**Kick-off: rescue and surveillance drone for surf clubs**

Surf lifesaving clubs lose minutes reaching swimmers beyond the break. They want a multicopter that finds a swimmer by camera, talks to them through a loudspeaker and drops a self-inflating float for four people. We plan 50 a year. Volunteers will fly and service it with hand tools.

What it must do:
- Fly 16 minutes (0.27 h) with the float aboard, on an average draw of 1,550 W. The clubs' chargers and spares are for 22.2 V lithium packs.
- Reach a swimmer 800 m out within 80 s.
- Carry and drop up to 2 kg. A power failure must not release the load.
- Stay controllable after losing any one motor; there are people underneath.
- Look from straight down up to the horizon, and 120° to either side of the nose, with no undercarriage in a level picture.
- Survive touchdown at 1.5 m/s without the camera striking a hard pad.

Limits:
- Take-off mass 13 kg at most, so that one person can carry it.
- Everything, rotors included, within a 1.6 m circle, the size of the clubs' pads. Standing height 800 mm at most, for the vehicle shelf.
- IP43 for the electronics, in salt air.
- All battery power must be cut by hand from outside, with the covers on.

Cost: aim for €7,000 each in parts and labour.

The maker is a small airframe shop used to light metalwork. It has no composite facilities, and there is no budget for hard moulding tools. Motors, electronics, camera and float contents can be bought.

Please come back with a layout, the load cases behind it, and a plain statement of anything that falls short.

**Design reasoning**

**Lift that survives a dead motor**

The draw limit sets the rotors. I budget 10 kg flying, so hover needs 98 N. Four discs of 457 mm have 0.656 m², and the ideal hover power is 98^1.5 / √(2 × 1.225 × 0.656) = 765 W. That leaves room for an overall efficiency of 49 % within 1,550 W. Discs of 381 mm would need about 59 %, which I don't trust from small motors and stacked propellers.

Four single rotors can't lose one and stay level. Eight of this size side by side can, but even with their tips touching they need a 1,650 mm circle, and the pad is 1,600. Discs of 406 mm would fit and draw less, but eight arms mean twice the tubes and clamps, so the price aim decides for four. Each arm carries two rotors, one above the other and turning opposite ways. The motor diagonal is 900 mm, which leaves 179 mm between neighbouring discs.

Each motor takes about 194 W in hover. At an estimated 4,000 rpm and 85 % efficiency that is 0.39 N·m, against 0.45 N·m lasting and 0.9 peak. Peak torque therefore gives about 2.3 times hover lift, or 56 N an arm. If one motor dies, its partner must give up to 24.5 N and can briefly give 28.

Two six-cell 12 Ah packs in parallel hold 533 Wh. Using 80 % of that at 1,550 W gives 16.5 minutes. All eight motors at 36 A draw 288 A, or 144 A a pack, so each pack has a 150 A fuse and a 180 A plug.

**A box instead of carbon**

Carbon tube and plate would be lightest, but the shop can't work it, so I use aluminium, which leaves no mass to spare with a full load. The arms are 31.75 mm drawn 6061 tube with a 0.9 mm wall. Taking 60 N at the motor axis, the moment at the first clamp is 60 × 253 = 15.2 N·m. The tube's section modulus is 654 mm³, so the stress is 23 MPa before I count the sleeve bonded there.

Open plates with coated boards would be simpler, but salt spray would sit on every plug. I close the bay instead: two laser-cut 1.52 mm plates 44 mm apart, joined by milled side beams, with printed ASA walls at nose, arm roots and tail. The lower plate also cools the speed controllers. The front arms sweep only 19° ahead of the beam, against 45° for the rear ones. This puts their roots about 120 mm further forward than a symmetrical cross would, and opens the bay for the power board.

At 50 a year no moulding die pays. The canopy is vacuum-formed from 2 mm ASA over one tool, odd-shaped covers are printed, flat and bent metal pieces are laser-cut, and milling from solid is kept for side beams, clamps, motor cans, leg fittings and the release fork. Every arm lies in two identical pairs of clamp halves.

**Legs that leave the picture**

The camera hangs lowest, so fixed legs would stand in its view. I fold them sideways, from 25° to 85° from the vertical. Raised, the skids lie about 365 mm above the camera's axis.

A servo on each pivot would have to hold the standing load all the time. A self-locking M6 screw needs no power. With 49 N on a skid 237 mm outboard, and 26.7 mm of nut travel per radian, the screw carries 49 × 237 / 26.7 = 435 N. The nut travels 23.1 mm, which at 1 mm pitch and 140 rpm takes 10 s. Raising a leg needs an estimated 0.06 N·m of the gearmotor's 0.14.

A rigid screw would pass touchdown straight into the frame, so its head bears on a polyurethane buffer. I estimate 2.8 kN on the screw at 1.5 m/s and 51 mm of sink. By then the buffer has given 3.9 mm, which puts the leg at 34°, and the skid force is about 204 N; bending of the strut adds to the sink. Across the strut that is 114 N × 495 mm / 395 mm³ = 143 MPa, or at most 186 at 13 kg, against a yield of 276 for 6061-T6. The splayed legs also try to wrench their housings off the lower plate, with 64 N·m each. Two ties from pivot to pivot, 31.5 mm below the plate, take at most 1.02 kN each, or 56 MPa in their 8 × 2.28 mm section.

**Eyes, voice and float**

Below the frame, posts carry a laminate deck. The horn sits under the nose, folded so that a longer sound path fits a bell 105 mm deep, which is spun from thin aluminium. The camera hangs behind it on rubber dampers, with three direct-drive motors. It sits 13.7 mm off the roll axis to balance the tilt motor. Even 10 mm out of balance, 0.2 kg asks only 0.02 N·m of the rated 0.05. Posts stop every axis so that the leads can't wind up.

The float pod hangs by a loop on a 4 mm stainless pin across a 10 mm slot. Two kilograms bend the pin to 8 MPa (19.6 N × 10 / 4 on 5.9 mm³). The fork takes the weight, so the load stays put without power. Drawing the pin against 6 N of friction on a 12 mm crank needs 0.07 N·m of the servo's 0.5. At 10 m/s the pod's broad face catches about 4 N of drag, while its contents weigh only 7 N, so it would swing far aft. Two PTFE-coated guides behind it and a rod at each side hold it upright.

**Wires, building and service**

Phase and lamp leads run inside the arms. The leads to flight controller, legs and deck leave the bay through grommets, and the gimbal's pass through its hollow motors. The lower pack's plug and a loop key in the upper pack's lead both point down through the lower plate, with at least 67 mm of hand room above the deck. The key's socket is on the power board.

Assembly starts on the lower plate: beams, retracts and legs, then posts, board, controllers and walls. The wired arms drop into their clamps and the upper plate closes the box. The deck hangs on next, then the equipment box with the camera, the pod, packs, canopy and propellers. The lower pack's plug and then the power key go in last, both from below; with either in place sooner, the propellers would be fitted to a live craft. A leg comes off by drawing one pin, and the canopy by four thumb screws. Hex keys and pliers do for these and the propellers.

**Against the brief**

The model that follows doesn't yet have the larger motors, the wider propellers on longer arms or the lighter packs; all three hold up its release.

- Mass: met with the float, to be tested with a full 2 kg load. The budget is 10 kg, but my tally of the pieces comes to 11.4 kg, or about 12.6 with a full 2 kg load. Leads and glue come on top, by an estimated 0.4 kg. That uses up the 3 % left below 13, so the lighter packs must restore a margin and the first craft must be weighed.
- Endurance and draw: met only at 10 kg and if the rotors reach 49 %, which must be measured on a thrust stand. At 11.8 kg, leads and glue included, the draw rises to about 1,990 W and flight falls to 12.9 minutes, so I report both as missed. The motors would also hover at 0.46 N·m, above their lasting torque. Propellers of 559 mm on longer arms must bring the draw to 1,990 × 457 / 559 = 1,630 W. Lighter 22.2 V packs of the same 533 Wh, at a higher price, must do the rest by bringing the craft to 11.4 kg, larger motors included.
- 22.2 V packs: met, six cells of 3.7 V.
- 800 m in 80 s: to be tested. It takes over 10 m/s in cruise, for which drag and draw must be worked out.
- 2 kg drop: the latch holds it without power, met. Carrying it is missed with these motors: at 13.0 kg each one hovers at 0.51 N·m, above its lasting 0.45.
- One motor lost: not met with these motors, and to be tested with larger ones. At 11.8 kg the partner would have to give 28.9 N and can give 28, so the other arms must share the work. For 13 kg on 559 mm propellers the motors must give more than 0.51 × 559 / 457 = 0.62 N·m lasting and 2 × 0.62 = 1.24 peak; the packs' current, speed controllers, fuses and arms have to be worked out again for them.
- Camera: range met, with 150° of pan and tilt from straight down to 30° above the horizon. The raised skids begin about 27° above a level axis, so the camera's widest picture must be checked against that. From about 140° the pod stands in the upper half of a level view, and a wide picture catches its edge sooner.
- Touchdown: to be tested. Looking straight down, the lens stands 64 mm up, and the estimated sink is 51 at 10 kg and more at 11.8 or a fully loaded 13. Rolled fully over, it reaches 12 mm lower, which leaves 52 and lets it strike at those weights, so the flight controller parks the camera level as the legs go down. Its lowest edge then stands about 80 mm up. The leg's pivot pin reaches about 290 MPa, too much for annealed 316 with its 205, so it is turned from cold-drawn bar with about 450, against at most 377 at 13 kg.
- Circle: met, about 1,370 mm over the raised skids and 1,357 over the rotor tips. With 559 mm propellers on a 1,000 mm diagonal the tips would need 1,559.
- Height: met, 694 mm of 800.
- IP43: to be tested. The bay is shut and most outside units are sealed or potted, but the camera module has only its printed case, whose seam and lead hole need sealing; the motors are open, with coated windings. Salt air calls for a spray test of motors and stainless-to-aluminium joints.
- Power cut from outside: met, but it takes two pulls.
- Cost: not costed. Four arms instead of eight, aluminium for carbon, printed covers, simple forming tools and bought drives serve it. All parts and labour must be summed before release.
- Voice: to be tested; the horn's loudness over the rotors must be worked out.
- Float for four: to be tried in water. Its 33 g of gas fill about 18 litres, or 45 N a person; if that is too little, it needs a larger cartridge.

One more open point: I estimate the lowest frame resonance at 41 Hz, below the 67 Hz of hover, so the rotors pass through it when they spin up. At 11.4 kg the 559 mm propellers would hover at only 67 × √1.14 × (457 / 559)² = 48 Hz, so the resonance must be measured on the longer arms and kept clear of that by the choice of tube.

design.py (build123d, millimetres) builds the pieces and their assembly, and ends with product, the parts list, where each made piece names the folder of its shop programs. Part 1 of 4:

FILE: design.py
"""Coaxial eight-rotor surf rescue multicopter with retracting legs
loudspeaker, gimbal camera and a float pod on a servo release.

The nose points to -x and the left side is -y. Heights are measured from the plane of the arms,
which lies ARM_HEIGHT above its lowest point, the lens."""
import functools
import math

from build123d import *


PITCH = {2.5: 0.45, 3: 0.5, 4: 0.7, 6: 1}
CLEAR = {2.5: 2.9, 3: 3.4, 4: 4.5}
LEAD_IN = 0.4
GLUE_GAP, PILOT = 0.2, 2.3  # play of a bonded tube; hole for a 2.9 tapping screw
LAMINATE = 3
LOOM_HOLE, WIRE_HOLE = 9.5, 5  # for grommets, whose bores are 2 less

DIAGONAL = 900
MOTOR_XY = DIAGONAL / 2 * math.sin(math.radians(45))
FRONT_SWEEP, REAR_SWEEP = 19, 45
ARM_D, ARM_WALL, ARM_START, ARM_END = 31.75, 0.9, 28, 312  # stations run inboard from the motor axis
CLAMP_STATIONS = (258, 304)
SLEEVE_D, SLEEVE_L = 34.5, 30
CLAMP_W, CLAMP_T, CLAMP_SPLIT, CLAMP_BOLT, CAP_SCREW = 46, 10, 0.5, 19, 11.5
PLATE_GAP, PLATE_T = 44, 1.52
INNER, OUTER = PLATE_GAP / 2, PLATE_GAP / 2 + PLATE_T
PLATE_HALF = [(-247, 20), (-263, 74), (-212, 92), (-196, 84), (78, 84), (78, 117), (122, 161), (161, 122), (186, 94), (194, 56)]
SPACER_D = 6.35
SPACER_XY = [(168, s * 62) for s in (-1, 1)]
BEAM_X, BEAM_Y, BEAM_T, BEAM_WEB, BEAM_FLANGE, PILLAR_W = (-213, 80), 72.6, 6.35, 1, 2, 7
BEAM_PILLARS = (-209.5, -146, -88, 40, 76.5)
WALL_T, WALL_PLAY, WALL_BOSS, NOSE_WALL_AT, NOSE_BOSS, ROOT_BOSS = 1.6, 0.3, 8, (-245, 20), (-241.5, 9), (83, 82)
CANOPY_POST_X, CANOPY_POST_Y, CANOPY_POST_T, THUMB_Z = (-184, 55), 80, 6.35, 8
PANEL_X, PANEL_W, PANEL_T, PANEL_SCREW_Y = 193, 84, 3, 37
LAMP_W, LAMP_H, LAMP_Z = 44, 14, -11
SWITCH_AT, STUB_AT = (-14, 6), (24, 6)

# Canopy rows: height, nose, tail, half width, corner radius
CANOPY_WALL = 1.25  # drawn from 2 mm sheet
CANOPY_ROWS = [(-35, -268, 204, 92, 40), (25, -265, 201, 89, 37), (33, -262, 197, 88.5, 37), (43, -253, 187, 88, 38),
               (58, -230, 166, 86, 40), (76, -198, 136, 83, 42), (92, -164, 102, 77, 42), (106, -130, 64, 66, 38),
               (113, -109, 41, 55, 32), (117, -93, 21, 44, 27), (119, -81, 7, 35, 22), (120, -72, -3, 28, 18)]
CANOPY_DRAFT = math.atan2(CANOPY_ROWS[0][3] - CANOPY_ROWS[1][3], CANOPY_ROWS[1][0] - CANOPY_ROWS[0][0])
# Notches in its rim: x from, x to, y from, y to, top
SIDE_NOTCHES = [(-280, -194, 54, 100, 29), (74, 215, 72, 100, 29), (-50, 20, 75, 100, -19)]
CANOPY_NOTCHES = [(a, b, *sorted((s * c, s * d)), top) for a, b, c, d, top in SIDE_NOTCHES for s in (-1, 1)] + [(185, 215, -36, 36, 15)]

# Motor can
CAN_D, CAN_BORE, CAN_TOP, CAN_BOTTOM, CAN_FLOOR = 58, 54, 18, -17.5, 3.5
LUG_END, LUG_W, COLLAR_D, COLLAR_END, CAN_PIN, CAN_PIN_D = 33, 35, 34.5, 60, 46, 4
LID_T, LID_SPIGOT, LID_BORE, LID_SCREW_Z, LID_SCREW_ANGLES = 2.5, 7, 46, -14, (0, 120, 240)
LEAD_R, PHASE_D = 17, 3  # the phase leads are 14 AWG
LIGHT_D, PLUG_D, PLUG_HEAD, PLUG_PROUD = 8, 14, 21, 7

# Outrunner motor of the 5008 class, 380 rpm/V
MOTOR_D, MOTOR_H, MOTOR_PCD, MOTOR_VENT = 54, 23.5, 25, 7
SHAFT_D, PILOT_D, PRESS, TUBE_TOP = 5, 4, 0.02, 18
STATOR_D, STATOR_BORE, STATOR_Z, STATOR_H, TEETH = 46, 17, 8, 8.5, 18
RING_Z, BELL_Z, BELL_RIM, BELL_TOP = 5.5, TUBE_TOP + 1, 20.5, 22
BELL_WINDOWS, WINDOW_R = 6, (13.5, 22.5)
PROP_D, PROP_HUB, PROP_T, PROP_SCREW_R, CAP_T = 457, 22, 6, 6, 1.9
# Blade rows: radius, chord, thickness, pitch angle
BLADE_ROWS = [(8, 13, 4.4, 0), (28, 20, 4.4, 11), (50, 33, 4, 19), (80, 43, 3.6, 17), (115, 41, 3, 12), (150, 35, 2.3, 9),
              (185, 27, 1.8, 8), (215, 18, 1.3, 7), (PROP_D / 2, 8, 0.9, 6)]
BLADE_ANGLES = [2, 146, 37, 102, 57, 47, 15, 140]
SENSES = [-1, 1, 1, -1, -1, 1, 1, -1]  # 1 turns anticlockwise, seen from above

# Retracting legs
PIVOT_X, PIVOT_Y, PIVOT_Z, PIVOT_D = -15, 76, -55, 8
TIE_W, TIE_T, TIE_EYE = 8, 2.28, 17
LEG, LEG_DOWN, LEG_UP, LEG_ANGLES = 560, 25, 85, (50, 53)
LEG_MID = (LEG_DOWN + LEG_UP) / 2
SCREW_Z, SCREW_D, NUT_D = 20, 6, 12
HOUSING_W, HOUSING_GAP, HOUSING_TOP = 38, 26, -OUTER - PIVOT_Z
HOUSING_IN, HOUSING_OUT, POCKET_IN, POCKET_OUT, SLOT_HALF = -37, 35, -27, 28, 12
HOUSING_SCREWS, HOUSING_BOLTS = ([(x, y) for x in (-16, 16)] for y in (-32, BEAM_Y - PIVOT_Y))
GEARMOTOR_D, GEARMOTOR_L, GEARMOTOR_FACE, GEARMOTOR_EAR, EAR_T = 16, 36, -35, 12.5, 1.5
STUB_SHAFT_D, STUB_SHAFT_L, STUB_SHAFT_FLAT = 3, 6, 1
COUPLING_D, COUPLING_Y, GRUB_Y, DRIVE_SLOT = 10, (-34.5, -19), -31.7, 3.2
TANG_D, TANG_T, TANG_END, THREAD_Y = 4.6, 3.1, -23.5, (-14, 21)
THRUST_D, THRUST_FLANGE, END_PLAY = 8, 1, 0.25
BUFFER_D, BUFFER_L, SCREW_HEAD_D, SCREW_HEAD_T = 16, 12, 15.5, 4.5
SOCKET_W, SOCKET_D, SOCKET_NECK, SOCKET_END, SOCKET_FLOOR, SOCKET_BOLT = 25.6, 25.4, 30, 65, 17, 50
LEVER_L, FORK_GAP, FORK_FLOOR = 25.5, 11, -8
STRUT_D, STRUT_WALL, SKID_D, SKID_WALL, SKID_L = 22.225, 1.2, 12.7, 1.2, 432
TEE_H, TEE_FLOOR, TEE_BOLT, TEE_L, TEE_D, TEE_COLLAR, SKID_BOLT_X = 50, 11, 36, 76, 20, 28, (-20, 20)
FOOT_D, FOOT_L, FOOT_BORE = 22, 30, 22

# Batteries
PACK = (185, 70, 56)
PAD_T, STRAP_W, STRAP_T = 2, 20, 1.5
TRAY_DROP, TRAY_X = 33, (8, 162)
TRAY_SPACERS = [(x, y) for x in (55, 150) for y in (-27, 27)]
TRAY_TOP = -OUTER - TRAY_DROP
LOWER_PACK = (TRAY_X[1] - PACK[0] / 2, 0, TRAY_TOP - LAMINATE - PAD_T - PACK[2] / 2)
UPPER_PACK = (27.5, 0, OUTER + PAD_T + PACK[2] / 2)
LOWER_STRAPS, UPPER_STRAPS = (24, 118), (-25, 75)
FUSE, PACK_LEAD_D = (8, 20, 40), 7  # the packs' leads are 8 AWG
PAD_L, PAD_W, SINK_D = 150, 64, 6.8

# Boards and avionics
BOARD_X, BOARD_L, BOARD_W, BOARD_T, BOARD_R, STANDOFF, STANDOFF_D = -50, 124, 100, 2.4, 3, 8, 4.2
BOARD_Z = -OUTER + STANDOFF
BOARD_HOLES = [(x, y) for x in (-57, 57) for y in (-45, 45)] + [(-35, 0), (-8, 0)]
# Keyed power connectors: the socket's body, the plug's depth in it and its grip, the pins' pitch and their holes. Plus lies at the key's end.
PACK_CONNECTOR = dict(body=(16, 36, 38), depth=16, grip=20, pitch=17, hole=7.5)  # QS9
KEY_CONNECTOR = dict(body=(13, 28, 28), depth=14, grip=26, pitch=14, hole=6.5)  # AS150
ROTOR_CONNECTOR = dict(body=(8, 16, 8), depth=6, grip=8, pitch=7.2, hole=4.4)  # XT60
UPPER_SOCKET_AT, LOWER_SOCKET_AT, KEY_AT = (-50, 0), (-22, -20), (-22, 27)
ESC, ESC_X, ESC_Y = (45, 22, 10), (-151.5, 53.5), (12.5, 42)
# On the board's right half, front and rear, for the upper and the lower rotor
ROTOR_SOCKET_AT = [[(-50, 30), (-36, 41)], [(48, 12.5), (48, 33)]]
SIGNAL_PORTS = [[(-58.3, 28.5), (-58.3, 36)], [(58.3, 21), (58.3, 28.5)]]
LIGHT_PORTS, LEG_PORT = [(-36, 24), (58.3, 4.2)], (34, 43)
PORTS = {"controller": (0, 42), "payload": (-3, -43), "servo": (20, 43), "tail": (39.5, 0), "receiver": (39.5, 12), "compass": (39.5, -12)}
PAYLOAD_WAY, LEG_WAY, SERVO_EXIT = (-88, -58), (11.5, 57), (35, 60)
CONTROLLER, CONTROLLER_X, CONTROLLER_PAD = (70, 44, 16), -172, 3
SHELF_Y, GPS_D, GPS_H = 34, 46, 12
RADIO, RECEIVER_X = (40, 26, 10), 135
COMPASS, COMPASS_AT = (20, 20, 8), (168, -22)

# Payload deck
POST_L, POST_D, POST_X, POST_Y = 111, 7.938, (-129, -52, 21), 62
RAIL_W, RAIL_H, RAIL_X = 9.525, 6.35, (-140, 32)
DECK_TOP = -OUTER - POST_L - RAIL_H
DECK_Z = DECK_TOP - LAMINATE
DECK_HALF = [(-200, 38), (-150, 67), (8, 67), (22, 106), (78, 121)]
HORN_X, NOSE_R = -236, 36
CAGE_POSTS = [(x, y) for x in (-130, -68) for y in (-47, 47)]
DECK_WAY, SERVO_WAY = (-100, -46), (63, 54)
GUIDE_X, GUIDE_Y, GUIDE_W, GUIDE_L, GUIDE_FLANGE, GUIDE_SCREWS = 47, 80, 28, 150, 21, [(14, -7), (14, 7)]
ROD_D, ROD_L, ROD_TIP, ROD_AT = 7.938, 230, 14, [(30, s * 99.5) for s in (-1, 1)]
SHEET, SHEET_BEND = 3.42, 4

# Loudspeaker
DRIVER_D, DRIVER_H, DRIVER_PCD, DRIVER_BACK = 60, 52, 48, 20
COVER_TOP, COVER_WALL, COVER_R = 3, 1.8, 67
HORN_Z = DECK_Z - COVER_TOP - DRIVER_H
HORN_T, HORN_THROAT = 0.76, 25
HORN_INSIDE = [(44, 0), (50, 6), (53, 66), (63, 90), (87, 105)]  # radius, depth
THROAT_L, THROAT_FLANGE, REFLECTOR_D, REFLECTOR_Z, FIN_R, FIN_POST_D = 60, 3, 64, (30, 84), 29, 7

# Equipment box, gimbal and camera
BOX_X, BOX_H, BOX_TOP_W, BOX_BASE_W, BOX_WALL, BOX_ROOF = (-146, -48), 110, 136, 180, 1.8, 3
BOX_TOP = DECK_Z - POST_L
BOX_BASE = BOX_TOP - BOX_H
BOX_LEAN = math.atan2((BOX_BASE_W - BOX_TOP_W) / 2, BOX_H)
BOX_SCREWS = [(x, y) for x in (BOX_X[0] + 10, BOX_X[1] - 10) for y in (-82, 82)]
BOX_SEAM_X, RIM_SLOTS, RIM_SLOT_H = -139, [(-130, -101), (-93, -64)], 3
AERIAL_X, AERIAL_DROP, FRONT_AERIAL, SPEAKER_WAY, ALTIMETER_WAY = -112, 16, (-68, -100), -15, -98
AERIAL_THREAD, AERIAL_BOSS = 6, 4.8
FLOOR_SLOTS, FLOOR_SLOT_Y, TONGUE_X, TONGUE_W = [-128 + 15 * k for k in range(5)], (44, 80), -182, 76
NOSE_SHELF_T, NOSE_SHELF_X, NOSE_SHELF_W = 1.52, (-262, -102), 84
ALTIMETER, ALTIMETER_X, ALTIMETER_SCREW = (26, 68, 12), -249, 26
AMPLIFIER, UNIT = (50, 60, 24), (60, 36, 18)
AMPLIFIER_X, UNIT_X, UNIT_Y, TELEMETRY_AT = -115, -95, 56, (-96, 45)
PAN_X, DAMPER_XY, DAMPER_H = -138, 28, 10
GIMBAL_D, GIMBAL_H, GIMBAL_FOOT, GIMBAL_PCD, GIMBAL_BORE, BUSH_HOLE = 40, 18, 6, 19, 7, 9
ARM_T, ARM_BEND, ARM_W, YAW_DROP, CAMERA_ROOM = 3.04, 6, 24, 70, 48
CAMERA_Y = 13.7  # balances the tilt motor about the roll axis
CAMERA_W, CAMERA_H, CAMERA_X, CAMERA_WALL, NOSE_D, NOSE_END, LENS_D = 50, 44, (-30, 25), 2.4, 38, 36, 33
CAMERA_SCREWS, CAMERA_PITCH = [(-24.5, -13), (-24.5, 13)], 90
PAN_RANGE, ROLL_RANGE, TILT_RANGE = 150, 40, (CAMERA_PITCH - 90, CAMERA_PITCH + 30)
# End stops: a post on the fixed side of each axis meets the arm or a lug
STOP_D, STOP_R, LONG_STOP, SHORT_STOP, ROLL_LUG_W, TILT_LUG_D, TILT_STOP_ANGLE = 6, 24, 20, 15, 8, 5, -18
PAN_STOP_R = (ARM_W + STOP_D) / 2 / math.sin(math.radians(PAN_RANGE))
ROLL_STOP_ANGLE = ROLL_RANGE + math.degrees(math.asin((ARM_W + STOP_D) / 2 / STOP_R))
ROLL_LUG_ANGLE = ROLL_STOP_ANGLE + ROLL_RANGE + math.degrees(math.asin((ROLL_LUG_W + STOP_D) / 2 / STOP_R))
TILT_LUG_ANGLES = [90 + TILT_STOP_ANGLE + end + s * 2 * math.degrees(math.asin((TILT_LUG_D + STOP_D) / 4 / STOP_R)) for end, s in zip(TILT_RANGE, (-1, 1))]
DAMPER_TOP = BOX_BASE - LAMINATE - NOSE_SHELF_T
PAN_TOP = DAMPER_TOP - DAMPER_H - LAMINATE
YAW_REACH, ROLL_REACH = CAMERA_ROOM + 2 * ARM_T + GIMBAL_H, CAMERA_W / 2 + GIMBAL_H + ARM_T - CAMERA_Y
CAMERA_Z = PAN_TOP - GIMBAL_H - YAW_DROP
LENS_RING_R, LENS_RING_PROUD = NOSE_D / 2 + 2.1, 3
ARM_HEIGHT = NOSE_END + LENS_RING_PROUD - CAMERA_Z

# Release, heights from the underside of the deck
FORK_X, FORK_SLOT, FORK_W, FORK_H, FORK_ROOF, FORK_SCREWS = (-12, 25), (0, 10), 15, 20, 5, (-6, 17.5)
PIN_D, PIN_Z, PIN_TIP, PIN_HEAD_D, PIN_HEAD_L = 4, -13, -4, 7.5, 10
PIN_BUSH_D, PIN_BUSH_L = 5.5, 6
SERVO_X, SERVO_Z, SERVO_FACE, SERVO_TAB, TAB_T = 63, -24, 6, 15, 2.5
SERVO, SERVO_SHIFT, SERVO_HOLES = (20, 37, 40), 10, (10, 48)  # standard servo: 40 x 20 body, holes at 48 x 10
CRANK, CRANK_SWING, LINK_L, LINK_T, LINK_BUSH_D = 12, 84, 22, 1.9, 4.4
CRANK_TIP = (SERVO_X - CRANK * math.sin(math.radians(CRANK_SWING / 2)), SERVO_Z + CRANK * math.cos(math.radians(CRANK_SWING / 2)))
PIN_EYE = CRANK_TIP[0] - math.sqrt(LINK_L ** 2 - (PIN_Z - CRANK_TIP[1]) ** 2)
BRACKET_W, BRACKET_L, BRACKET_FLANGE, BRACKET_SCREWS = 30, 64, 22, [(15, -9), (15, 9)]

# Float pod. Rows: distance from the seam, width, top, bottom, corner radius
POD_X, POD_DROP, POD_WALL = 5, 26, 1
POD_ROWS = [(13, 190, 0, -300, 26), (22, 189.5, -6, -299.5, 25), (30, 187, -16, -297, 22), (35, 183, -25, -294, 20), (38, 172, -35, -287, 16)]
TAPE_W, TAPE_T, TAPE_END = 12, 1, -270
FLOAT_END, INLET_X, INLET_D = -200, 22, 12  # below the folded float the pod's foot floods; the sea enters from below, where rain does not
TAB_AT = (-19, 66)


# ---------------------------------------------------------------- sketches and holes that many pieces share
def polar(r, angle):
    return r * math.cos(math.radians(angle)), r * math.sin(math.radians(angle))


def bolt_circle(d, count, start=0):
    return [polar(d / 2, start + 360 * k / count) for k in range(count)]


def both_sides(half):
    return [(x, -y) for x, y in half] + half[::-1]


def outline(points, radius=0, plane=Plane.XY):
    with BuildSketch(plane) as sketch:
        with BuildLine():
            FilletPolyline(*points, radius=radius, close=True) if radius else Polyline(*points, close=True)
        make_face()
    return sketch.sketch


def half_section(profile):
    """A profile of (radius, height) points, to be revolved about z."""
    return outline(profile, plane=Plane.XZ)


def rounded(x0, x1, y0, y1, radius, plane=Plane.XY):
    with BuildSketch(plane) as sketch:
        with Locations(((x0 + x1) / 2, (y0 + y1) / 2)):
            RectangleRounded(x1 - x0, y1 - y0, radius)
    return sketch.sketch


def window(x, y, length, width, radius=4):
    return rounded(x - length / 2, x + length / 2, y - width / 2, y + width / 2, radius)


def angle_section(t, r, flat, drop):
    """Bent sheet with its outer faces on z = 0 and x = 0: one leg runs along +x, the other down."""
    with BuildSketch(Plane.XZ) as sketch:
        with BuildLine():
            Polyline((r + t, 0), (flat, 0), (flat, -t), (r + t, -t))
            RadiusArc((r + t, -t), (t, -r - t), -r)
            Polyline((t, -r - t), (t, -drop), (0, -drop), (0, -r - t))
            RadiusArc((0, -r - t), (r + t, 0), r + t)
        make_face()
    return sketch.sketch


def plain(at, along, d, depth, **more):
    return dict(at=list(at), along=list(along), d=d, depth=depth, **more)


def tapped(at, along, size, length, through=False):
    return plain(at, along, round(size - PITCH[size], 2), length + (0 if through else 3 * PITCH[size]), tap=size, tap_depth=length, through=through)


def reamed(at, along, d, depth):
    return plain(at, along, d - 0.2, depth, ream=d, through=True)


def drill(holes):
    """Cuts a list of holes out of the part being built; threads stand at their major diameter."""
    for h in holes:
        with Locations(Plane(h["at"], z_dir=h["along"])):
            Cylinder(h.get("ream", h["d"]) / 2, h["depth"], align=BASE, mode=Mode.SUBTRACT)
            if "tap" in h:
                Cylinder(h["tap"] / 2, h["tap_depth"], align=BASE, mode=Mode.SUBTRACT)


def pierce(points, d):
    with Locations(*points):
        Cylinder(d / 2, 400, mode=Mode.SUBTRACT)


def lead_in(at, along, d):
    with Locations(Plane(at, z_dir=along)):
        Cone(d / 2 + LEAD_IN, d / 2, LEAD_IN, align=BASE, mode=Mode.SUBTRACT)


def facing(at, way):
    return Plane(at, z_dir=way).location


BASE = (Align.CENTER, Align.CENTER, Align.MIN)
HANG = (Align.CENTER, Align.CENTER, Align.MAX)
UP, DOWN, AFT, AHEAD, RIGHT, LEFT = (0, 0, 1), (0, 0, -1), (1, 0, 0), (-1, 0, 0), (0, 1, 0), (0, -1, 0)
FLIP = Rot(180, 0, 0)
C = LEAD_IN

# Front left, rear left, rear right, front right; each arm's +x points outboard
ARMS = [Pos(a * MOTOR_XY, b * MOTOR_XY) * Rot(0, 0, b * (90 - REAR_SWEEP if a > 0 else 90 + FRONT_SWEEP)) for a, b in ((-1, -1), (1, -1), (1, 1), (-1, 1))]
RETRACTS = [Pos(PIVOT_X, s * PIVOT_Y, PIVOT_Z) * Rot(0, 0, 90 - 90 * s) for s in (-1, 1)]  # +y points outboard


def spot(place, *at):
    return tuple((place * Pos(*at)).position)


CLAMP_BOLTS, CAP_SCREWS = ([spot(arm, -s, y)[:2] for arm in ARMS for s in CLAMP_STATIONS for y in (-across, across)] for across in (CLAMP_BOLT, CAP_SCREW))
CANOPY_POSTS = [(x, s * CANOPY_POST_Y) for x in CANOPY_POST_X for s in (-1, 1)]
PANEL_SCREWS = [(PANEL_X - 5, s * PANEL_SCREW_Y) for s in (-1, 1)]
RETRACT_SCREWS, RETRACT_BOLTS = ([spot(r, x, y)[:2] for r in RETRACTS for x, y in points] for points in (HOUSING_SCREWS, HOUSING_BOLTS))
BEAM_SCREWS = [(x, s * BEAM_Y) for s in (-1, 1) for x in BEAM_PILLARS]
WALL_SCREWS = [(x, s * y) for x, y in (NOSE_BOSS, ROOT_BOSS) for s in (-1, 1)]
STANDOFFS = [(BOARD_X + x, y) for x, y in BOARD_HOLES]
POSTS = [(x, s * POST_Y) for s in (-1, 1) for x in POST_X]
SHELF_SPACERS = [(CONTROLLER_X, s * SHELF_Y) for s in (-1, 1)]
DAMPERS = [(PAN_X + a * DAMPER_XY, b * DAMPER_XY) for a in (-1, 1) for b in (-1, 1)]
GIMBAL_SCREWS = bolt_circle(GIMBAL_PCD, 3)
MOTOR_SCREWS = bolt_circle(MOTOR_PCD, 4, 45)  # standard motor base: four M3 on a 25 circle
PROP_SCREWS = bolt_circle(2 * PROP_SCREW_R, 2)  # standard propeller seat: 4 pilot, two M3 at 12
DRIVER_SCREWS = bolt_circle(DRIVER_PCD, 3, 60)
GUIDES = [Pos(GUIDE_X, s * GUIDE_Y, DECK_Z) * Rot(0, 0, 180) for s in (-1, 1)]
BRACKET = Pos(SERVO_X, SERVO_TAB + TAB_T, DECK_Z) * Rot(0, 0, 90)
DECK_SCREWS = ([spot(g, *p)[:2] for g in GUIDES for p in GUIDE_SCREWS] + [spot(BRACKET, *p)[:2] for p in BRACKET_SCREWS])
FORK_HOLES = [(x, 0) for x in FORK_SCREWS]
DRIVER_BACK_SCREWS = [(0, s * DRIVER_BACK) for s in (-1, 1)]
LEG_WAYS = [(LEG_WAY[0], s * LEG_WAY[1]) for s in (-1, 1)]
CONTROLLER_WAY = (BOARD_X + PORTS["controller"][0], PORTS["controller"][1])

# The sockets on the board. Those beneath it are turned over about y, so that every key and every plus pin lies toward +y.
UNDER = Rot(0, 180, 0)
PACK_SOCKETS = [Pos(*LOWER_SOCKET_AT) * UNDER, Pos(*UPPER_SOCKET_AT, BOARD_T)]
KEY_SOCKET = Pos(*KEY_AT) * UNDER
ARM_SIDES = [(0, -1), (1, -1), (1, 1), (0, 1)]  # rear or not, and side
ROTOR_SOCKETS = [Pos(x, side * y, BOARD_T) for rear, side in ARM_SIDES for x, y in ROTOR_SOCKET_AT[rear]]
SOCKETS = [(PACK_CONNECTOR, PACK_SOCKETS), (KEY_CONNECTOR, [KEY_SOCKET]), (ROTOR_CONNECTOR, ROTOR_SOCKETS)]


def poles(connector, place, height=0):
    """Plus, then minus."""
    return [spot(place, 0, s * connector["pitch"] / 2, height) for s in (1, -1)]


def socket_way(connector, at):
    return window(BOARD_X + at[0], at[1], connector["body"][0] + 0.8, connector["body"][1] + 0.8, 1)


# ---------------------------------------------------------------- centre frame
def make_lower_plate():
    """Floor of the closed bay, and heat sink of the speed controllers; the rotor wash runs over its corners and underside."""
    with BuildPart() as plate:
        extrude(outline(both_sides(PLATE_HALF), 5), PLATE_T, dir=UP)
        for connector, at in ((PACK_CONNECTOR, LOWER_SOCKET_AT), (KEY_CONNECTOR, KEY_AT)):
            extrude(socket_way(connector, at), PLATE_T, mode=Mode.SUBTRACT)
        pierce(CLAMP_BOLTS + SPACER_XY + CANOPY_POSTS + PANEL_SCREWS + WALL_SCREWS + BEAM_SCREWS + RETRACT_SCREWS + RETRACT_BOLTS + TRAY_SPACERS, CLEAR[3])
        pierce(STANDOFFS, STANDOFF_D)
        pierce(POSTS, CLEAR[4])
        pierce([PAYLOAD_WAY], LOOM_HOLE)
        pierce(LEG_WAYS + [SERVO_EXIT], WIRE_HOLE)
    return plate.part


def make_upper_plate():
    with BuildPart() as plate:
        extrude(outline(both_sides(PLATE_HALF), 5), PLATE_T, dir=UP)
        extrude(socket_way(PACK_CONNECTOR, UPPER_SOCKET_AT), PLATE_T, mode=Mode.SUBTRACT)
        for x in UPPER_STRAPS:
            for s in (-1, 1):
                extrude(window(x, s * (PACK[1] / 2 + 1.1), STRAP_W + 1, 2.2, 0.4), PLATE_T, mode=Mode.SUBTRACT)
        pierce(CAP_SCREWS + SPACER_XY + CANOPY_POSTS + PANEL_SCREWS + WALL_SCREWS + BEAM_SCREWS + SHELF_SPACERS, CLEAR[3])
        pierce(CLAMP_BOLTS + RETRACT_BOLTS, 6.2)
        pierce([CONTROLLER_WAY], LOOM_HOLE)
    return plate.part


BEAM_BOLTS = [PIVOT_X + x for x, _ in HOUSING_BOLTS]
BEAM_HOLES = ([tapped((x, 0, s * INNER), (0, 0, -s), 3, 6) for x in BEAM_PILLARS for s in (-1, 1)]
              + [plain((x, 0, s * INNER), (0, 0, -s), CLEAR[3], INNER) for x in BEAM_BOLTS for s in (-1, 1)])


def make_side_beam():
    """Joins the two plates into a box from the front arms to the rear ones, and takes the retract's bolts. Its pockets face inboard."""
    with BuildPart() as beam:
        with Locations((sum(BEAM_X) / 2, 0, 0)):
            Box(BEAM_X[1] - BEAM_X[0], BEAM_T, PLATE_GAP)
        pillars, height = sorted([*BEAM_PILLARS, *BEAM_BOLTS]), INNER - BEAM_FLANGE
        for a, b in zip(pillars, pillars[1:]):
            extrude(rounded(a + PILLAR_W / 2, b - PILLAR_W / 2, -height, height, 4, Plane.XZ.offset(BEAM_WEB - BEAM_T / 2)), BEAM_T, mode=Mode.SUBTRACT)
        drill(BEAM_HOLES)
    return beam.part


def wall_plan(points):
    with BuildSketch() as plan:
        with BuildLine():
            Polyline(*points)
            offset(amount=WALL_T / 2)
        make_face()
    return plan.sketch


def bay_wall(points, bosses):
    """Closes the bay against spray, from plate to plate along a line."""
    with BuildPart() as wall:
        extrude(wall_plan(points), INNER, both=True)
        with Locations(*bosses):
            Cylinder(WALL_BOSS / 2, PLATE_GAP)
        drill([plain((x, y, s * INNER), (0, 0, -s), PILOT, 9) for x, y in bosses for s in (-1, 1)])
    return wall.part


WALL_END = WALL_T / 2 + WALL_PLAY


def clamp_corner(arm, station):
    """Where a wall ends on the inboard face of a clamp."""
    return spot(arm, -station - CLAMP_T / 2 - WALL_END, CLAMP_W / 2 - 2)[:2]


def make_nose_wall():
    half = [NOSE_WALL_AT, clamp_corner(ARMS[3], CLAMP_STATIONS[0])]
    return bay_wall(both_sides(half[::-1]), WALL_SCREWS[:2])


def make_root_wall():
    return bay_wall([(BEAM_X[1] - 1, BEAM_Y + BEAM_T / 2 + WALL_END), clamp_corner(ARMS[2], CLAMP_STATIONS[1])], [ROOT_BOSS])


def post_profile(d, length):
    return [(0, 0), (d / 2 - C, 0), (d / 2, C), (d / 2, length - C), (d / 2 - C, length), (0, length)]


def post_holes(length, size):
    return [tapped((0, 0, 0), UP, size, 2.5 * size), tapped((0, 0, length), DOWN, size, 2.5 * size)]


def tapped_post(d, length, size):
    with BuildPart() as post:
        revolve(half_section(post_profile(d, length)), Axis.Z)
        drill(post_holes(length, size))
    return post.part


def make_frame_spacer():
    return tapped_post(SPACER_D, PLATE_GAP, 3)


def make_short_spacer():
    return tapped_post(SPACER_D, TRAY_DROP, 3)


def make_payload_post():
    return tapped_post(POST_D, POST_L, 4)


ROD_PROFILE = [(0, -ROD_L), (1.5, -ROD_L), (ROD_D / 2, ROD_TIP - ROD_L), (ROD_D / 2, -C), (ROD_D / 2 - C, 0), (0, 0)]
ROD_HOLE = tapped((0, 0, 0), DOWN, 4, 10)


def make_pod_rod():
    """Hangs beside the pod against side gusts; its tip leads the pod in, so that the loop meets the pin."""
    with BuildPart() as rod:
        revolve(half_section(ROD_PROFILE), Axis.Z)
        drill([ROD_HOLE])
    return rod.part


def canopy_side(z):
    """The inside of the canopy's side wall at that height."""
    return CANOPY_ROWS[0][3] - CANOPY_WALL - (z - CANOPY_ROWS[0][0]) * math.tan(CANOPY_DRAFT)


SIDE_NORMAL = (0, math.cos(CANOPY_DRAFT), math.sin(CANOPY_DRAFT))
CANOPY_POST_HOLES = [tapped((0, 0, -INNER), UP, 3, 6.5), tapped((0, 0, INNER), DOWN, 3, 6.5),
                     tapped((0, canopy_side(THUMB_Z) - CANOPY_POST_Y, THUMB_Z), [-v for v in SIDE_NORMAL], 3, 8.5)]


def make_canopy_post():
    with BuildPart() as post:
        side = [(-4, -INNER), *((canopy_side(z) - CANOPY_POST_Y, z) for z in (-INNER, INNER)), (-4, INNER)]
        extrude(outline(side, 1, Plane.YZ), CANOPY_POST_T / 2, both=True)
        drill(CANOPY_POST_HOLES)
    return post.part


CAP_HOLES = [h for s in (-1, 1) for h in (plain((0, s * CLAMP_BOLT, INNER), DOWN, CLEAR[3], INNER, through=True), tapped((0, s * CAP_SCREW, INNER), DOWN, 3, 6.2))]
SADDLE_HOLES = ([tapped((0, y, z), along, 3, length) for y in (-CLAMP_BOLT, CLAMP_BOLT) for z, along, length in ((INNER, DOWN, 8), (CLAMP_SPLIT / 2, UP, 10.5))]
                + [reamed((0, 0, INNER), DOWN, 3, INNER - ARM_D / 2 + 1)])


def clamp_half(holes):
    """Half of a root clamp; two bolts draw cap and saddle together over the tube, and each half is screwed to its plate."""
    with BuildPart() as clamp:
        with BuildSketch(Plane.YZ):
            with Locations((0, CLAMP_SPLIT / 2)):
                RectangleRounded(CLAMP_W, INNER - CLAMP_SPLIT / 2, 1, align=(Align.CENTER, Align.MIN))
            Circle(ARM_D / 2, mode=Mode.SUBTRACT)
        extrude(amount=CLAMP_T / 2, both=True)
        drill(holes)
    return clamp.part


def make_clamp_saddle():
    return clamp_half(SADDLE_HOLES)


def make_clamp_cap():
    return clamp_half(CAP_HOLES)


def make_tail_panel():
    """Closes the bay from one rear clamp to the other, and carries the arming switch, the status lamp and the receiver's aerial."""
    with BuildPart() as panel:
        with Locations((-PANEL_T / 2, 0, 0)):
            Box(PANEL_T, PANEL_W, PLATE_GAP)
        with Locations(*[(x - PANEL_X, y, 0) for x, y in PANEL_SCREWS]):
            Box(10, 10, PLATE_GAP)
        x, y, _ = spot(ARMS[2], -CLAMP_STATIONS[1], -CLAMP_W / 2 - WALL_END)
        for s in (-1, 1):
            extrude(wall_plan([(-PANEL_T, s * (PANEL_W / 2 - 1)), (x - PANEL_X, s * y)]), INNER, both=True)
        drill([plain((x - PANEL_X, y, s * INNER), (0, 0, -s), PILOT, 9) for x, y in PANEL_SCREWS for s in (-1, 1)])
        drill([plain((0, y, z), AHEAD, d, PANEL_T) for (y, z), d in ((SWITCH_AT, AERIAL_THREAD + 0.4), (STUB_AT, AERIAL_THREAD + 0.4), ((0, LAMP_Z), 6))])
    return panel.part


@functools.cache
def canopy_body(wall=0.0):
    """The canopy's outer form, or with a wall the room inside it, which runs 1 past the rim."""
    rows = []
    for k, (z, nose, tail, half, corner) in enumerate(CANOPY_ROWS):
        before, after = CANOPY_ROWS[max(k - 1, 0)], CANOPY_ROWS[min(k + 1, len(CANOPY_ROWS) - 1)]
        lean = math.atan2(before[3] - after[3], after[0] - before[0]) if k > 1 else 0
        end_lean = math.atan2(before[2] - after[2], after[0] - before[0]) if k > 1 else 0
        sink = wall if k == len(CANOPY_ROWS) - 1 else wall * math.sin((lean + end_lean) / 2)
        side, end = ((wall - sink * math.sin(a)) / math.cos(a) for a in (lean, end_lean))
        if k == 0 and wall:
            sink, side, end = 1, wall - math.tan(CANOPY_DRAFT), wall - math.tan(CANOPY_DRAFT)
        rows.append(rounded(nose + end, tail - end, side - half, half - side, corner - side, Plane.XY.offset(z - sink)))
    with BuildPart() as form:
        loft(rows[:2], ruled=True)
        loft(rows[1:])
    return form.part


THUMB_SEATS = [((x, s * (canopy_side(THUMB_Z) + CANOPY_WALL * SIDE_NORMAL[1]), THUMB_Z + CANOPY_WALL * SIDE_NORMAL[2]), (0, s * SIDE_NORMAL[1], SIDE_NORMAL[2]))
               for x in CANOPY_POST_X for s in (-1, 1)]
CANOPY_HOLES = [plain(Vector(at) + Vector(way), -Vector(way), 4, 5, through=True) for at, way in THUMB_SEATS]


def make_canopy():
    with BuildPart() as canopy:
        add(canopy_body())
        add(canopy_body(CANOPY_WALL), mode=Mode.SUBTRACT)
        for x0, x1, y0, y1, top in CANOPY_NOTCHES:
            with Locations(((x0 + x1) / 2, (y0 + y1) / 2, top)):
                Box(x1 - x0, y1 - y0, 100, align=HANG, mode=Mode.SUBTRACT)
        drill(CANOPY_HOLES)
    return canopy.part


# ---------------------------------------------------------------- arms
def drilled_tube(d, wall, x0, x1, holes):
    with BuildPart() as tube:
        with BuildSketch(Plane.YZ.offset(x0)):
            Circle(d / 2)
            Circle(d / 2 - wall, mode=Mode.SUBTRACT)
        extrude(amount=x1 - x0)
        drill(holes)
    return tube.part


ARM_HOLES = [plain((-CAN_PIN, 0, ARM_D / 2), DOWN, CAN_PIN_D + 0.1, ARM_D, through=True), plain((-CLAMP_STATIONS[1], 0, -ARM_D / 2), UP, 3.1, 3, through=True)]


def make_arm_tube():
    return drilled_tube(ARM_D, ARM_WALL, -ARM_END, -ARM_START, ARM_HOLES)


SLEEVE_R = (ARM_D + GLUE_GAP) / 2
SLEEVE_PROFILE = [(SLEEVE_R + C, 0), (SLEEVE_D / 2, 0), (SLEEVE_D / 2, SLEEVE_L - 4), (SLEEVE_R + 0.9, SLEEVE_L), (SLEEVE_R + C, SLEEVE_L), (SLEEVE_R, SLEEVE_L - C), (SLEEVE_R, C)]


def make_root_sleeve():
    """Bonded on where the arm leaves its clamps and is bent the most."""
    with BuildPart() as sleeve:
        revolve(half_section(SLEEVE_PROFILE), Axis.Z)
    return sleeve.part


CAN_SIDE_HOLES = ([plain((*polar(CAN_D / 2, a), LID_SCREW_Z), (*polar(-1, a), 0), CLEAR[3], 5, through=True) for a in LID_SCREW_ANGLES]
                  + [plain((0, s * CAN_D / 2, 0), (0, -s, 0), LIGHT_D, 6, through=True) for s in (-1, 1)]
                  + [plain((CAN_D / 2, 0, 0), AHEAD, PLUG_D, 6, through=True), plain((-CAN_PIN, 0, COLLAR_D / 2), DOWN, CAN_PIN_D, COLLAR_D, through=True)])
CAN_PASSAGE = 24


def make_motor_can():
    """Carries the upper motor on its roof and the lower one on its lid; the arm is bonded and pinned in its collar."""
    with BuildPart() as can:
        with BuildSketch(Plane.XY.offset(CAN_BOTTOM)) as plan:
            Circle(CAN_D / 2)
            Rectangle(LUG_END, LUG_W, align=(Align.MAX, Align.CENTER))
            fillet(plan.vertices().filter_by(lambda v: abs(abs(v.Y) - LUG_W / 2) < 0.01 and v.X > 1 - LUG_END), 5)
        extrude(amount=CAN_TOP - CAN_BOTTOM)
        with BuildSketch(Plane.YZ.offset(-COLLAR_END)):
            Circle(COLLAR_D / 2)
        extrude(amount=COLLAR_END - LUG_END)
        drill([plain((0, 0, CAN_BOTTOM), UP, CAN_BORE, CAN_TOP - CAN_FLOOR - CAN_BOTTOM),
               plain((-COLLAR_END, 0, 0), AFT, ARM_D + GLUE_GAP, COLLAR_END - ARM_START),
               plain((-COLLAR_END, 0, 0), AFT, CAN_PASSAGE, COLLAR_END - 18)])
        lead_in((0, 0, CAN_BOTTOM), UP, CAN_BORE)
        lead_in((-COLLAR_END, 0, 0), AFT, ARM_D + GLUE_GAP)
        pierce(MOTOR_SCREWS, CLEAR[3])
        pierce([(LEAD_R, 0)], LOOM_HOLE)
        drill(CAN_SIDE_HOLES)
    return can.part


SPIGOT_R = (CAN_BORE - 0.08) / 2
LID_PROFILE = [(0, -LID_T), (CAN_D / 2 - C, -LID_T), (CAN_D / 2, C - LID_T), (CAN_D / 2, 0), (SPIGOT_R, 0), (SPIGOT_R, LID_SPIGOT - C),
               (SPIGOT_R - C, LID_SPIGOT), (LID_BORE / 2, LID_SPIGOT), (LID_BORE / 2, CAN_FLOOR - LID_T), (0, CAN_FLOOR - LID_T)]
LID_HOLES = ([plain((x, y, -LID_T), UP, CLEAR[3], CAN_FLOOR, through=True) for x, y in MOTOR_SCREWS] + [plain((LEAD_R, 0, -LID_T), UP, LOOM_HOLE, CAN_FLOOR, through=True)]
             + [tapped((*polar(SPIGOT_R, a), LID_SCREW_Z - CAN_BOTTOM), (*polar(-1, a), 0), 3, 5, True) for a in LID_SCREW_ANGLES])


def make_can_lid():
    with BuildPart() as lid:
        revolve(half_section(LID_PROFILE), Axis.Z)
        drill(LID_HOLES)
    return lid.part


def make_can_plug():
    """Closes the hole through which the motor leads are hooked into the arm; its bead opens behind the wall."""
    with BuildPart() as plug:
        r = PLUG_D / 2 + 0.1
        revolve(half_section([(0, -5.8), (r - 1, -5.8), (r + 0.5, -3.8), (r, -3.2), (r, 0), (PLUG_HEAD / 2, 0),
                              (PLUG_HEAD / 2, PLUG_PROUD - 3), (PLUG_HEAD / 2 - 3, PLUG_PROUD), (0, PLUG_PROUD)]), Axis.Z)
    return plug.part


def make_light():
    with BuildPart() as light:
        Cylinder(LIGHT_D / 2 - 0.05, 9, align=HANG)
        Cylinder(5.5, 2.5, align=BASE)
        fillet(light.edges().sort_by(Axis.Z)[-1], 2)
    return light.part


# ---------------------------------------------------------------- motors and propellers
NECK_R, BASE_HUB, BASE_BORE = STATOR_BORE / 2, 4.5, SHAFT_D + 0.06
BASE_PROFILE = [(BASE_BORE / 2, 0), (MOTOR_D / 2 - C, 0), (MOTOR_D / 2, C), (MOTOR_D / 2, 3), (17.5, 3), (16, BASE_HUB), (10, BASE_HUB), (10, STATOR_Z), (NECK_R, STATOR_Z),
                (NECK_R, TUBE_TOP), (BASE_BORE / 2, TUBE_TOP)]
BASE_HOLES = ([tapped((x, y, 0), UP, 3, BASE_HUB, True) for x, y in MOTOR_SCREWS]
              + [plain((x, y, 0), UP, MOTOR_VENT, BASE_HUB, through=True) for x, y in bolt_circle(2 * LEAD_R, 4)])


def make_motor_base():
    with BuildPart() as base:
        revolve(half_section(BASE_PROFILE), Axis.Z)
        drill(BASE_HOLES)
    return base.part


MAGNET_R, PILOT_TOP = STATOR_D / 2 + 0.3, MOTOR_H + PROP_T + 1.3
BELL_PROFILE = [(0, 0.5), (SHAFT_D / 2, 0.5), (SHAFT_D / 2, TUBE_TOP + 0.03), (3.5, TUBE_TOP + 0.03), (4.5, BELL_Z), (MAGNET_R, BELL_Z), (MAGNET_R, RING_Z), (MOTOR_D / 2, RING_Z),
                (MOTOR_D / 2, BELL_RIM - 0.3), (MOTOR_D / 2 - 0.3, BELL_RIM), (MOTOR_D / 2, BELL_RIM + 0.3), (MOTOR_D / 2, BELL_TOP - 0.7), (MOTOR_D / 2 - 0.7, BELL_TOP),
                (PROP_HUB / 2 + 1.5, BELL_TOP), (PROP_HUB / 2, MOTOR_H), (PILOT_D / 2 - 0.02, MOTOR_H), (PILOT_D / 2 - 0.02, PILOT_TOP - 0.3), (PILOT_D / 2 - 0.3, PILOT_TOP), (0, PILOT_TOP)]
BELL_HOLES = [tapped((x, y, MOTOR_H), DOWN, 3, MOTOR_H - BELL_Z, True) for x, y in PROP_SCREWS]


def make_motor_bell():
    with BuildPart() as bell:
        revolve(half_section(BELL_PROFILE), Axis.Z)
        with BuildSketch(Plane.XY.offset(BELL_Z)) as windows:
            Circle(WINDOW_R[1])
            Circle(WINDOW_R[0], mode=Mode.SUBTRACT)
            with PolarLocations(WINDOW_R[1] / 2, BELL_WINDOWS):
                Rectangle(WINDOW_R[1] + 2, 5, mode=Mode.SUBTRACT)
            fillet(windows.vertices(), 2.6)
        extrude(amount=MOTOR_H - BELL_Z, mode=Mode.SUBTRACT)
        drill(BELL_HOLES)
    return bell.part


def make_stator():
    with BuildPart() as stator:
        with BuildSketch(Plane.XY.offset(STATOR_Z)):
            Circle(STATOR_D / 2)
            Circle(STATOR_D / 2 - 1.5, mode=Mode.SUBTRACT)
            with PolarLocations(STATOR_D / 2, TEETH, 180 / TEETH):
                Rectangle(5, 1.6, mode=Mode.SUBTRACT)
            with PolarLocations(STATOR_D / 2 - 7, TEETH):
                Rectangle(12, 2.2)
            Circle(12)
            Circle(STATOR_BORE / 2, mode=Mode.SUBTRACT)
        extrude(amount=STATOR_H)
        with BuildSketch(Plane.XY.offset(STATOR_Z - 2)):
            with PolarLocations(LEAD_R, TEETH):
                Trapezoid(6.2, 8, 82, rotation=90)
        extrude(amount=STATOR_H + 3.7)
    return stator.part


def blade_section(r, chord, thick, angle):
    """A cambered section across +x whose leading edge is toward +y."""
    with BuildSketch(Plane.YZ.offset(r).rotated((angle, 0, 0))) as section:
        with BuildLine():
            Spline((-chord / 2, 0), (chord / 6, thick * 0.6), (chord / 2, 0), tangents=[(1, 0.25), (0, -1)])
            Spline((chord / 2, 0), (chord / 6, -thick * 0.4), (-chord / 2, 0), tangents=[(0, -1), (-1, 0.05)])
        make_face()
    return section.sketch


@functools.cache
def make_propeller(sense):
    """Blows down when it turns in its own sense; the hub's middle is the origin."""
    with BuildPart() as propeller:
        if sense < 0:
            add(make_propeller(1).mirror(Plane.XZ))
        else:
            blade = loft([blade_section(*row) for row in BLADE_ROWS])
            add(blade.rotate(Axis.Z, 180))
            Cylinder(PROP_HUB / 2, PROP_T, rotation=(0, 0, 90))
            pierce([(0, 0)], PILOT_D)
            pierce(PROP_SCREWS, 3.2)
    return propeller.part


def make_propeller_cap():
    with BuildPart() as cap:
        Cylinder(PROP_HUB / 2, CAP_T, align=BASE)
        pierce([(0, 0)], PILOT_D + 0.3)
        pierce(PROP_SCREWS, CLEAR[3])
    return cap.part


# ---------------------------------------------------------------- legs
HOUSING_SIDE = [(HOUSING_IN, HOUSING_TOP), (HOUSING_IN, 9), (-24, 9), (-8, -11), (8, -11), (21, 11), (HOUSING_OUT, 11), (HOUSING_OUT, HOUSING_TOP)]
HOUSING_EYES, EYE_D, COUPLING_HOLE = [(-10, 7), (10, 7)], 6, COUPLING_D + 1
EAR_SCREWS = [(s * GEARMOTOR_EAR, 0) for s in (-1, 1)]
HOUSING_HOLES = ([tapped((x, y, HOUSING_TOP), DOWN, 3, 6) for x, y in HOUSING_SCREWS]
                 + [tapped((x, y, HOUSING_TOP), DOWN, 3, HOUSING_TOP - SCREW_Z - NUT_D / 2, True) for x, y in HOUSING_BOLTS]
                 + [tapped((x, HOUSING_IN, SCREW_Z), RIGHT, 3, 6) for x, _ in EAR_SCREWS])


def make_retract_housing():
    """Two cheeks carry the pivot and guide the barrel nut; the end walls hold the gearmotor and the screw's bush."""
    with BuildPart() as housing:
        with BuildSketch(Plane.YZ) as side:
            Polygon(*HOUSING_SIDE, align=None)
            fillet(side.vertices().filter_by(lambda v: HOUSING_IN < v.X < HOUSING_OUT), 5)
            with Locations((0, SCREW_Z)):
                SlotCenterToCenter(2 * SLOT_HALF, NUT_D, mode=Mode.SUBTRACT)
            with Locations(*HOUSING_EYES):
                Circle(EYE_D / 2, mode=Mode.SUBTRACT)
            Circle(PIVOT_D / 2, mode=Mode.SUBTRACT)
        extrude(amount=HOUSING_W / 2, both=True)
        extrude(rounded(-HOUSING_GAP / 2, HOUSING_GAP / 2, POCKET_IN, POCKET_OUT, 5), HOUSING_TOP, both=True, mode=Mode.SUBTRACT)
        drill([plain((0, HOUSING_IN, SCREW_Z), RIGHT, GEARMOTOR_D, GEARMOTOR_FACE - HOUSING_IN),
               plain((0, HOUSING_IN, SCREW_Z), RIGHT, COUPLING_HOLE, POCKET_IN - HOUSING_IN), plain((0, POCKET_OUT, SCREW_Z), RIGHT, THRUST_D, HOUSING_OUT - POCKET_OUT)])
        lead_in((0, HOUSING_IN, SCREW_Z), RIGHT, GEARMOTOR_D)
        drill(HOUSING_HOLES)
    return housing.part


def make_leg_socket():
    """Holds the strut, which points down -z; the barrel nut works in its forked lever."""
    with BuildPart() as socket:
        with BuildSketch(Plane.YZ) as side:
            Circle(SOCKET_W / 2)
            Rectangle(SOCKET_W, SOCKET_NECK, align=(Align.CENTER, Align.MAX))
            with Locations(Rot(0, 0, -LEG_MID)):
                with Locations((0, LEVER_L / 2)):
                    Rectangle(SOCKET_W, LEVER_L)
                with Locations((0, SCREW_Z + 5)):
                    SlotCenterToCenter(11, NUT_D, rotation=90, mode=Mode.SUBTRACT)
            fillet(side.vertices().filter_by(lambda v: v.X > 0 and 0.5 < math.hypot(v.X, v.Y) - SOCKET_W / 2 < 3 and v.Y < 0), 3.3)
            fillet(side.vertices().filter_by(lambda v: abs(math.hypot(v.X, v.Y) - math.hypot(LEVER_L, SOCKET_W / 2)) < 0.01), 3)
            Circle(PIVOT_D / 2, mode=Mode.SUBTRACT)
        extrude(amount=SOCKET_W / 2, both=True)
        with Locations((0, 0, -SOCKET_NECK)):
            Cylinder(SOCKET_D / 2, SOCKET_END - SOCKET_NECK, rotation=(0, 0, 45), align=HANG)
        with Locations((0, 0, FORK_FLOOR)):
            Box(FORK_GAP, 80, 40, align=BASE, mode=Mode.SUBTRACT)
        drill([plain((0, 0, -SOCKET_END), UP, STRUT_D + GLUE_GAP, SOCKET_END - SOCKET_FLOOR), plain((SOCKET_W / 2, 0, -SOCKET_BOLT), AHEAD, CLEAR[3], SOCKET_W)])
        lead_in((0, 0, -SOCKET_END), UP, STRUT_D + GLUE_GAP)
    return socket.part


PIVOT_GRIP = HOUSING_W + 2 * TIE_T + 0.4
PIVOT_GROOVE = (3, -PIVOT_GRIP - 0.75, -PIVOT_GRIP)  # for a DIN 6799 clip 6
PIVOT_R = (PIVOT_D - 0.05) / 2
PIVOT_PROFILE = [(0, -PIVOT_GRIP - 2.5), (PIVOT_R - C, -PIVOT_GRIP - 2.5), (PIVOT_R, C - PIVOT_GRIP - 2.5), (PIVOT_R, 0), (5.25, 0), (5.25, 2 - C), (5.25 - C, 2), (0, 2)]


def make_leg_tie():
    """Runs from pivot to pivot. The splayed legs pull it and press the lower plate, which could not bear their moment alone."""
    with BuildPart() as tie:
        eyes = [(0, s * PIVOT_Y) for s in (-1, 1)]
        with BuildSketch() as plan:
            Rectangle(TIE_W, 2 * PIVOT_Y)
            with Locations(*eyes):
                Circle(TIE_EYE / 2)
            fillet(plan.vertices().filter_by(lambda v: abs(abs(v.X) - TIE_W / 2) < 0.01), 10)
        extrude(amount=TIE_T)
        pierce(eyes, PIVOT_D + 0.2)
    return tie.part


def groove_section(r, z0, z1):
    return half_section([(r, z0), (r + 2, z0), (r + 2, z1), (r, z1)])


def make_pivot_pin():
    """Turned from cold-drawn bar; annealed steel would bend at a hard touchdown."""
    with BuildPart() as pin:
        revolve(half_section(PIVOT_PROFILE), Axis.Z)
        revolve(groove_section(*PIVOT_GROOVE), Axis.Z, mode=Mode.SUBTRACT)
    return pin.part


NUT_L = HOUSING_W - 0.4
NUT_PROFILE = [(r, z - NUT_L / 2) for r, z in post_profile(NUT_D - 0.1, NUT_L)]
NUT_HOLES = [tapped((0, NUT_D / 2, 0), LEFT, SCREW_D, NUT_D, True)]

def make_barrel_nut():
    with BuildPart() as nut:
        revolve(half_section(NUT_PROFILE), Axis.Z)
        drill(NUT_HOLES)
    return nut.part


def make_thrust_bush():
    """Standard flanged plain bush; its flange stands on z = 0."""
    with BuildPart() as bush:
        Cylinder(THRUST_D / 2 + 0.02, HOUSING_OUT - POCKET_OUT, align=HANG)
        Cylinder(6, THRUST_FLANGE, align=BASE)
        pierce([(0, 0)], SCREW_D)
    return bush.part


def make_gearmotor():
    """On the screw's line; its nose is the pilot, and its two ears bear on the housing."""
    with BuildPart() as case:
        with Locations((0, 0, GEARMOTOR_FACE)):
            Cylinder(GEARMOTOR_D / 2 - 0.025, GEARMOTOR_L, align=HANG)
            Cylinder(STUB_SHAFT_D / 2 + 0.03, 5, align=HANG, mode=Mode.SUBTRACT)
        with BuildSketch(Plane.XY.offset(HOUSING_IN)):
            SlotCenterToCenter(2 * GEARMOTOR_EAR, 8)
            Circle(GEARMOTOR_D / 2 - 1, mode=Mode.SUBTRACT)
        extrude(amount=-EAR_T)
        pierce(EAR_SCREWS, CLEAR[3])
    return case.part


def make_gearmotor_shaft():
    with BuildPart() as shaft:
        with Locations((0, 0, GEARMOTOR_FACE - 5)):
            Cylinder(STUB_SHAFT_D / 2 - 0.01, STUB_SHAFT_L + 5, align=BASE)
        with Locations((STUB_SHAFT_FLAT, 0, GEARMOTOR_FACE + 1)):
            Box(2, STUB_SHAFT_D, STUB_SHAFT_L, align=(Align.MIN, Align.CENTER, Align.MIN), mode=Mode.SUBTRACT)
    return shaft.part


SLOT_FLOOR = GEARMOTOR_FACE + STUB_SHAFT_L + 0.5
COUPLING_PROFILE = [(max(r, STUB_SHAFT_D / 2), z + COUPLING_Y[0]) for r, z in post_profile(COUPLING_D, COUPLING_Y[1] - COUPLING_Y[0])]
COUPLING_HOLES = [tapped((COUPLING_D / 2, 0, GRUB_Y), AHEAD, 3, COUPLING_D / 2 - 1, True)]


def make_drive_coupling():
    """Its set screw bears on the shaft's flat. The screw's tang slides in its slot, so that no thrust reaches the gearmotor."""
    with BuildPart() as coupling:
        revolve(half_section(COUPLING_PROFILE), Axis.Z)
        with Locations((0, 0, SLOT_FLOOR)):
            Box(COUPLING_D, DRIVE_SLOT, COUPLING_D, align=BASE, mode=Mode.SUBTRACT)
        drill(COUPLING_HOLES)
    return coupling.part


SHANK_R, HEAD_Y = (SCREW_D - 0.05) / 2, HOUSING_OUT + BUFFER_L + END_PLAY
SCREW_GROOVE = (2.5, POCKET_OUT - THRUST_FLANGE - 0.75, POCKET_OUT - THRUST_FLANGE)  # for a DIN 6799 clip 5
SCREW_PROFILE = [(0, TANG_END), (TANG_D / 2 - 0.2, TANG_END), (TANG_D / 2, TANG_END + 1), (TANG_D / 2, THREAD_Y[0] - 0.7), (SHANK_R, THREAD_Y[0]), (SHANK_R, HEAD_Y),
                 (SCREW_HEAD_D / 2, HEAD_Y), (SCREW_HEAD_D / 2, HEAD_Y + SCREW_HEAD_T - C), (SCREW_HEAD_D / 2 - C, HEAD_Y + SCREW_HEAD_T), (0, HEAD_Y + SCREW_HEAD_T)]
HEAD_SLOT = (2.4, 1.8)


def make_lead_screw():
    """On landing its head squeezes the buffer; in flight its clip carries the leg. A screwdriver in its head winds the leg by hand."""
    with BuildPart() as screw:
        revolve(half_section(SCREW_PROFILE), Axis.Z)
        revolve(groove_section(*SCREW_GROOVE), Axis.Z, mode=Mode.SUBTRACT)
        with Locations(*[(0, s * (TANG_T + TANG_D) / 2, TANG_END) for s in (-1, 1)]):
            Box(TANG_D, TANG_D, THREAD_Y[0] - TANG_END - 0.7, align=BASE, mode=Mode.SUBTRACT)
        with Locations((0, 0, HEAD_Y + SCREW_HEAD_T)):
            Box(SCREW_HEAD_D, *HEAD_SLOT, align=HANG, mode=Mode.SUBTRACT)
    return screw.part


STRUT_HOLES = [plain((x, 0, STRUT_D / 2), DOWN, CLEAR[3], STRUT_D, through=True) for x in (SOCKET_BOLT, LEG - TEE_BOLT)]
SKID_HOLES = [plain((x, SKID_D / 2, 0), LEFT, CLEAR[3], SKID_D, through=True) for x in SKID_BOLT_X]


def make_leg_strut():
    return drilled_tube(STRUT_D, STRUT_WALL, SOCKET_FLOOR, LEG - TEE_FLOOR, STRUT_HOLES)


def make_skid():
    return drilled_tube(SKID_D, SKID_WALL, -SKID_L / 2, SKID_L / 2, SKID_HOLES)


def make_skid_tee():
    with BuildPart() as tee:
        revolve(half_section([(0, 0), (TEE_D / 2 - 1, 0), (TEE_COLLAR / 2, TEE_FLOOR), (TEE_COLLAR / 2, TEE_H), (0, TEE_H)]), Axis.Z)
        Cylinder(TEE_D / 2, TEE_L, rotation=(0, 90, 0))
        extrude(outline([(-TEE_L / 2 + 5, 7), (TEE_L / 2 - 5, 7), (TEE_COLLAR / 2 - 1, 29), (1 - TEE_COLLAR / 2, 29)], plane=Plane.XZ), 2, both=True)
        drill([plain((0, 0, TEE_H), DOWN, STRUT_D + 2 * GLUE_GAP, TEE_H - TEE_FLOOR), plain((TEE_L / 2, 0, 0), AHEAD, SKID_D + 2 * GLUE_GAP, TEE_L),
               plain((TEE_COLLAR, 0, TEE_BOLT), AHEAD, CLEAR[3], 2 * TEE_COLLAR)])
        drill([plain((x, TEE_D, 0), LEFT, CLEAR[3], 2 * TEE_D) for x in SKID_BOLT_X])
        lead_in((0, 0, TEE_H), DOWN, STRUT_D + 2 * GLUE_GAP)
    return tee.part


def make_skid_cap():
    with BuildPart() as cap:
        with BuildSketch(Plane.XZ):
            with BuildLine():
                Polyline((0, FOOT_L), (0, FOOT_BORE), (SKID_D / 2 - 0.35, FOOT_BORE), (SKID_D / 2 - 0.35, 0), (8, 0))
                ThreePointArc((8, 0), (10.2, 9), (FOOT_D / 2, FOOT_L - FOOT_D / 2))
                RadiusArc((FOOT_D / 2, FOOT_L - FOOT_D / 2), (0, FOOT_L), -FOOT_D / 2)
            make_face()
        revolve(axis=Axis.Z)
    return cap.part


# ---------------------------------------------------------------- batteries and avionics
def cased_unit(size, edge=2, align=BASE):
    with BuildPart() as unit:
        Box(*size, align=align)
        fillet(unit.edges().filter_by(Axis.Z), edge)
    return unit.part


def make_battery():
    with BuildPart() as pack:
        Box(*PACK)
        fillet(pack.edges(), 4)
    return pack.part
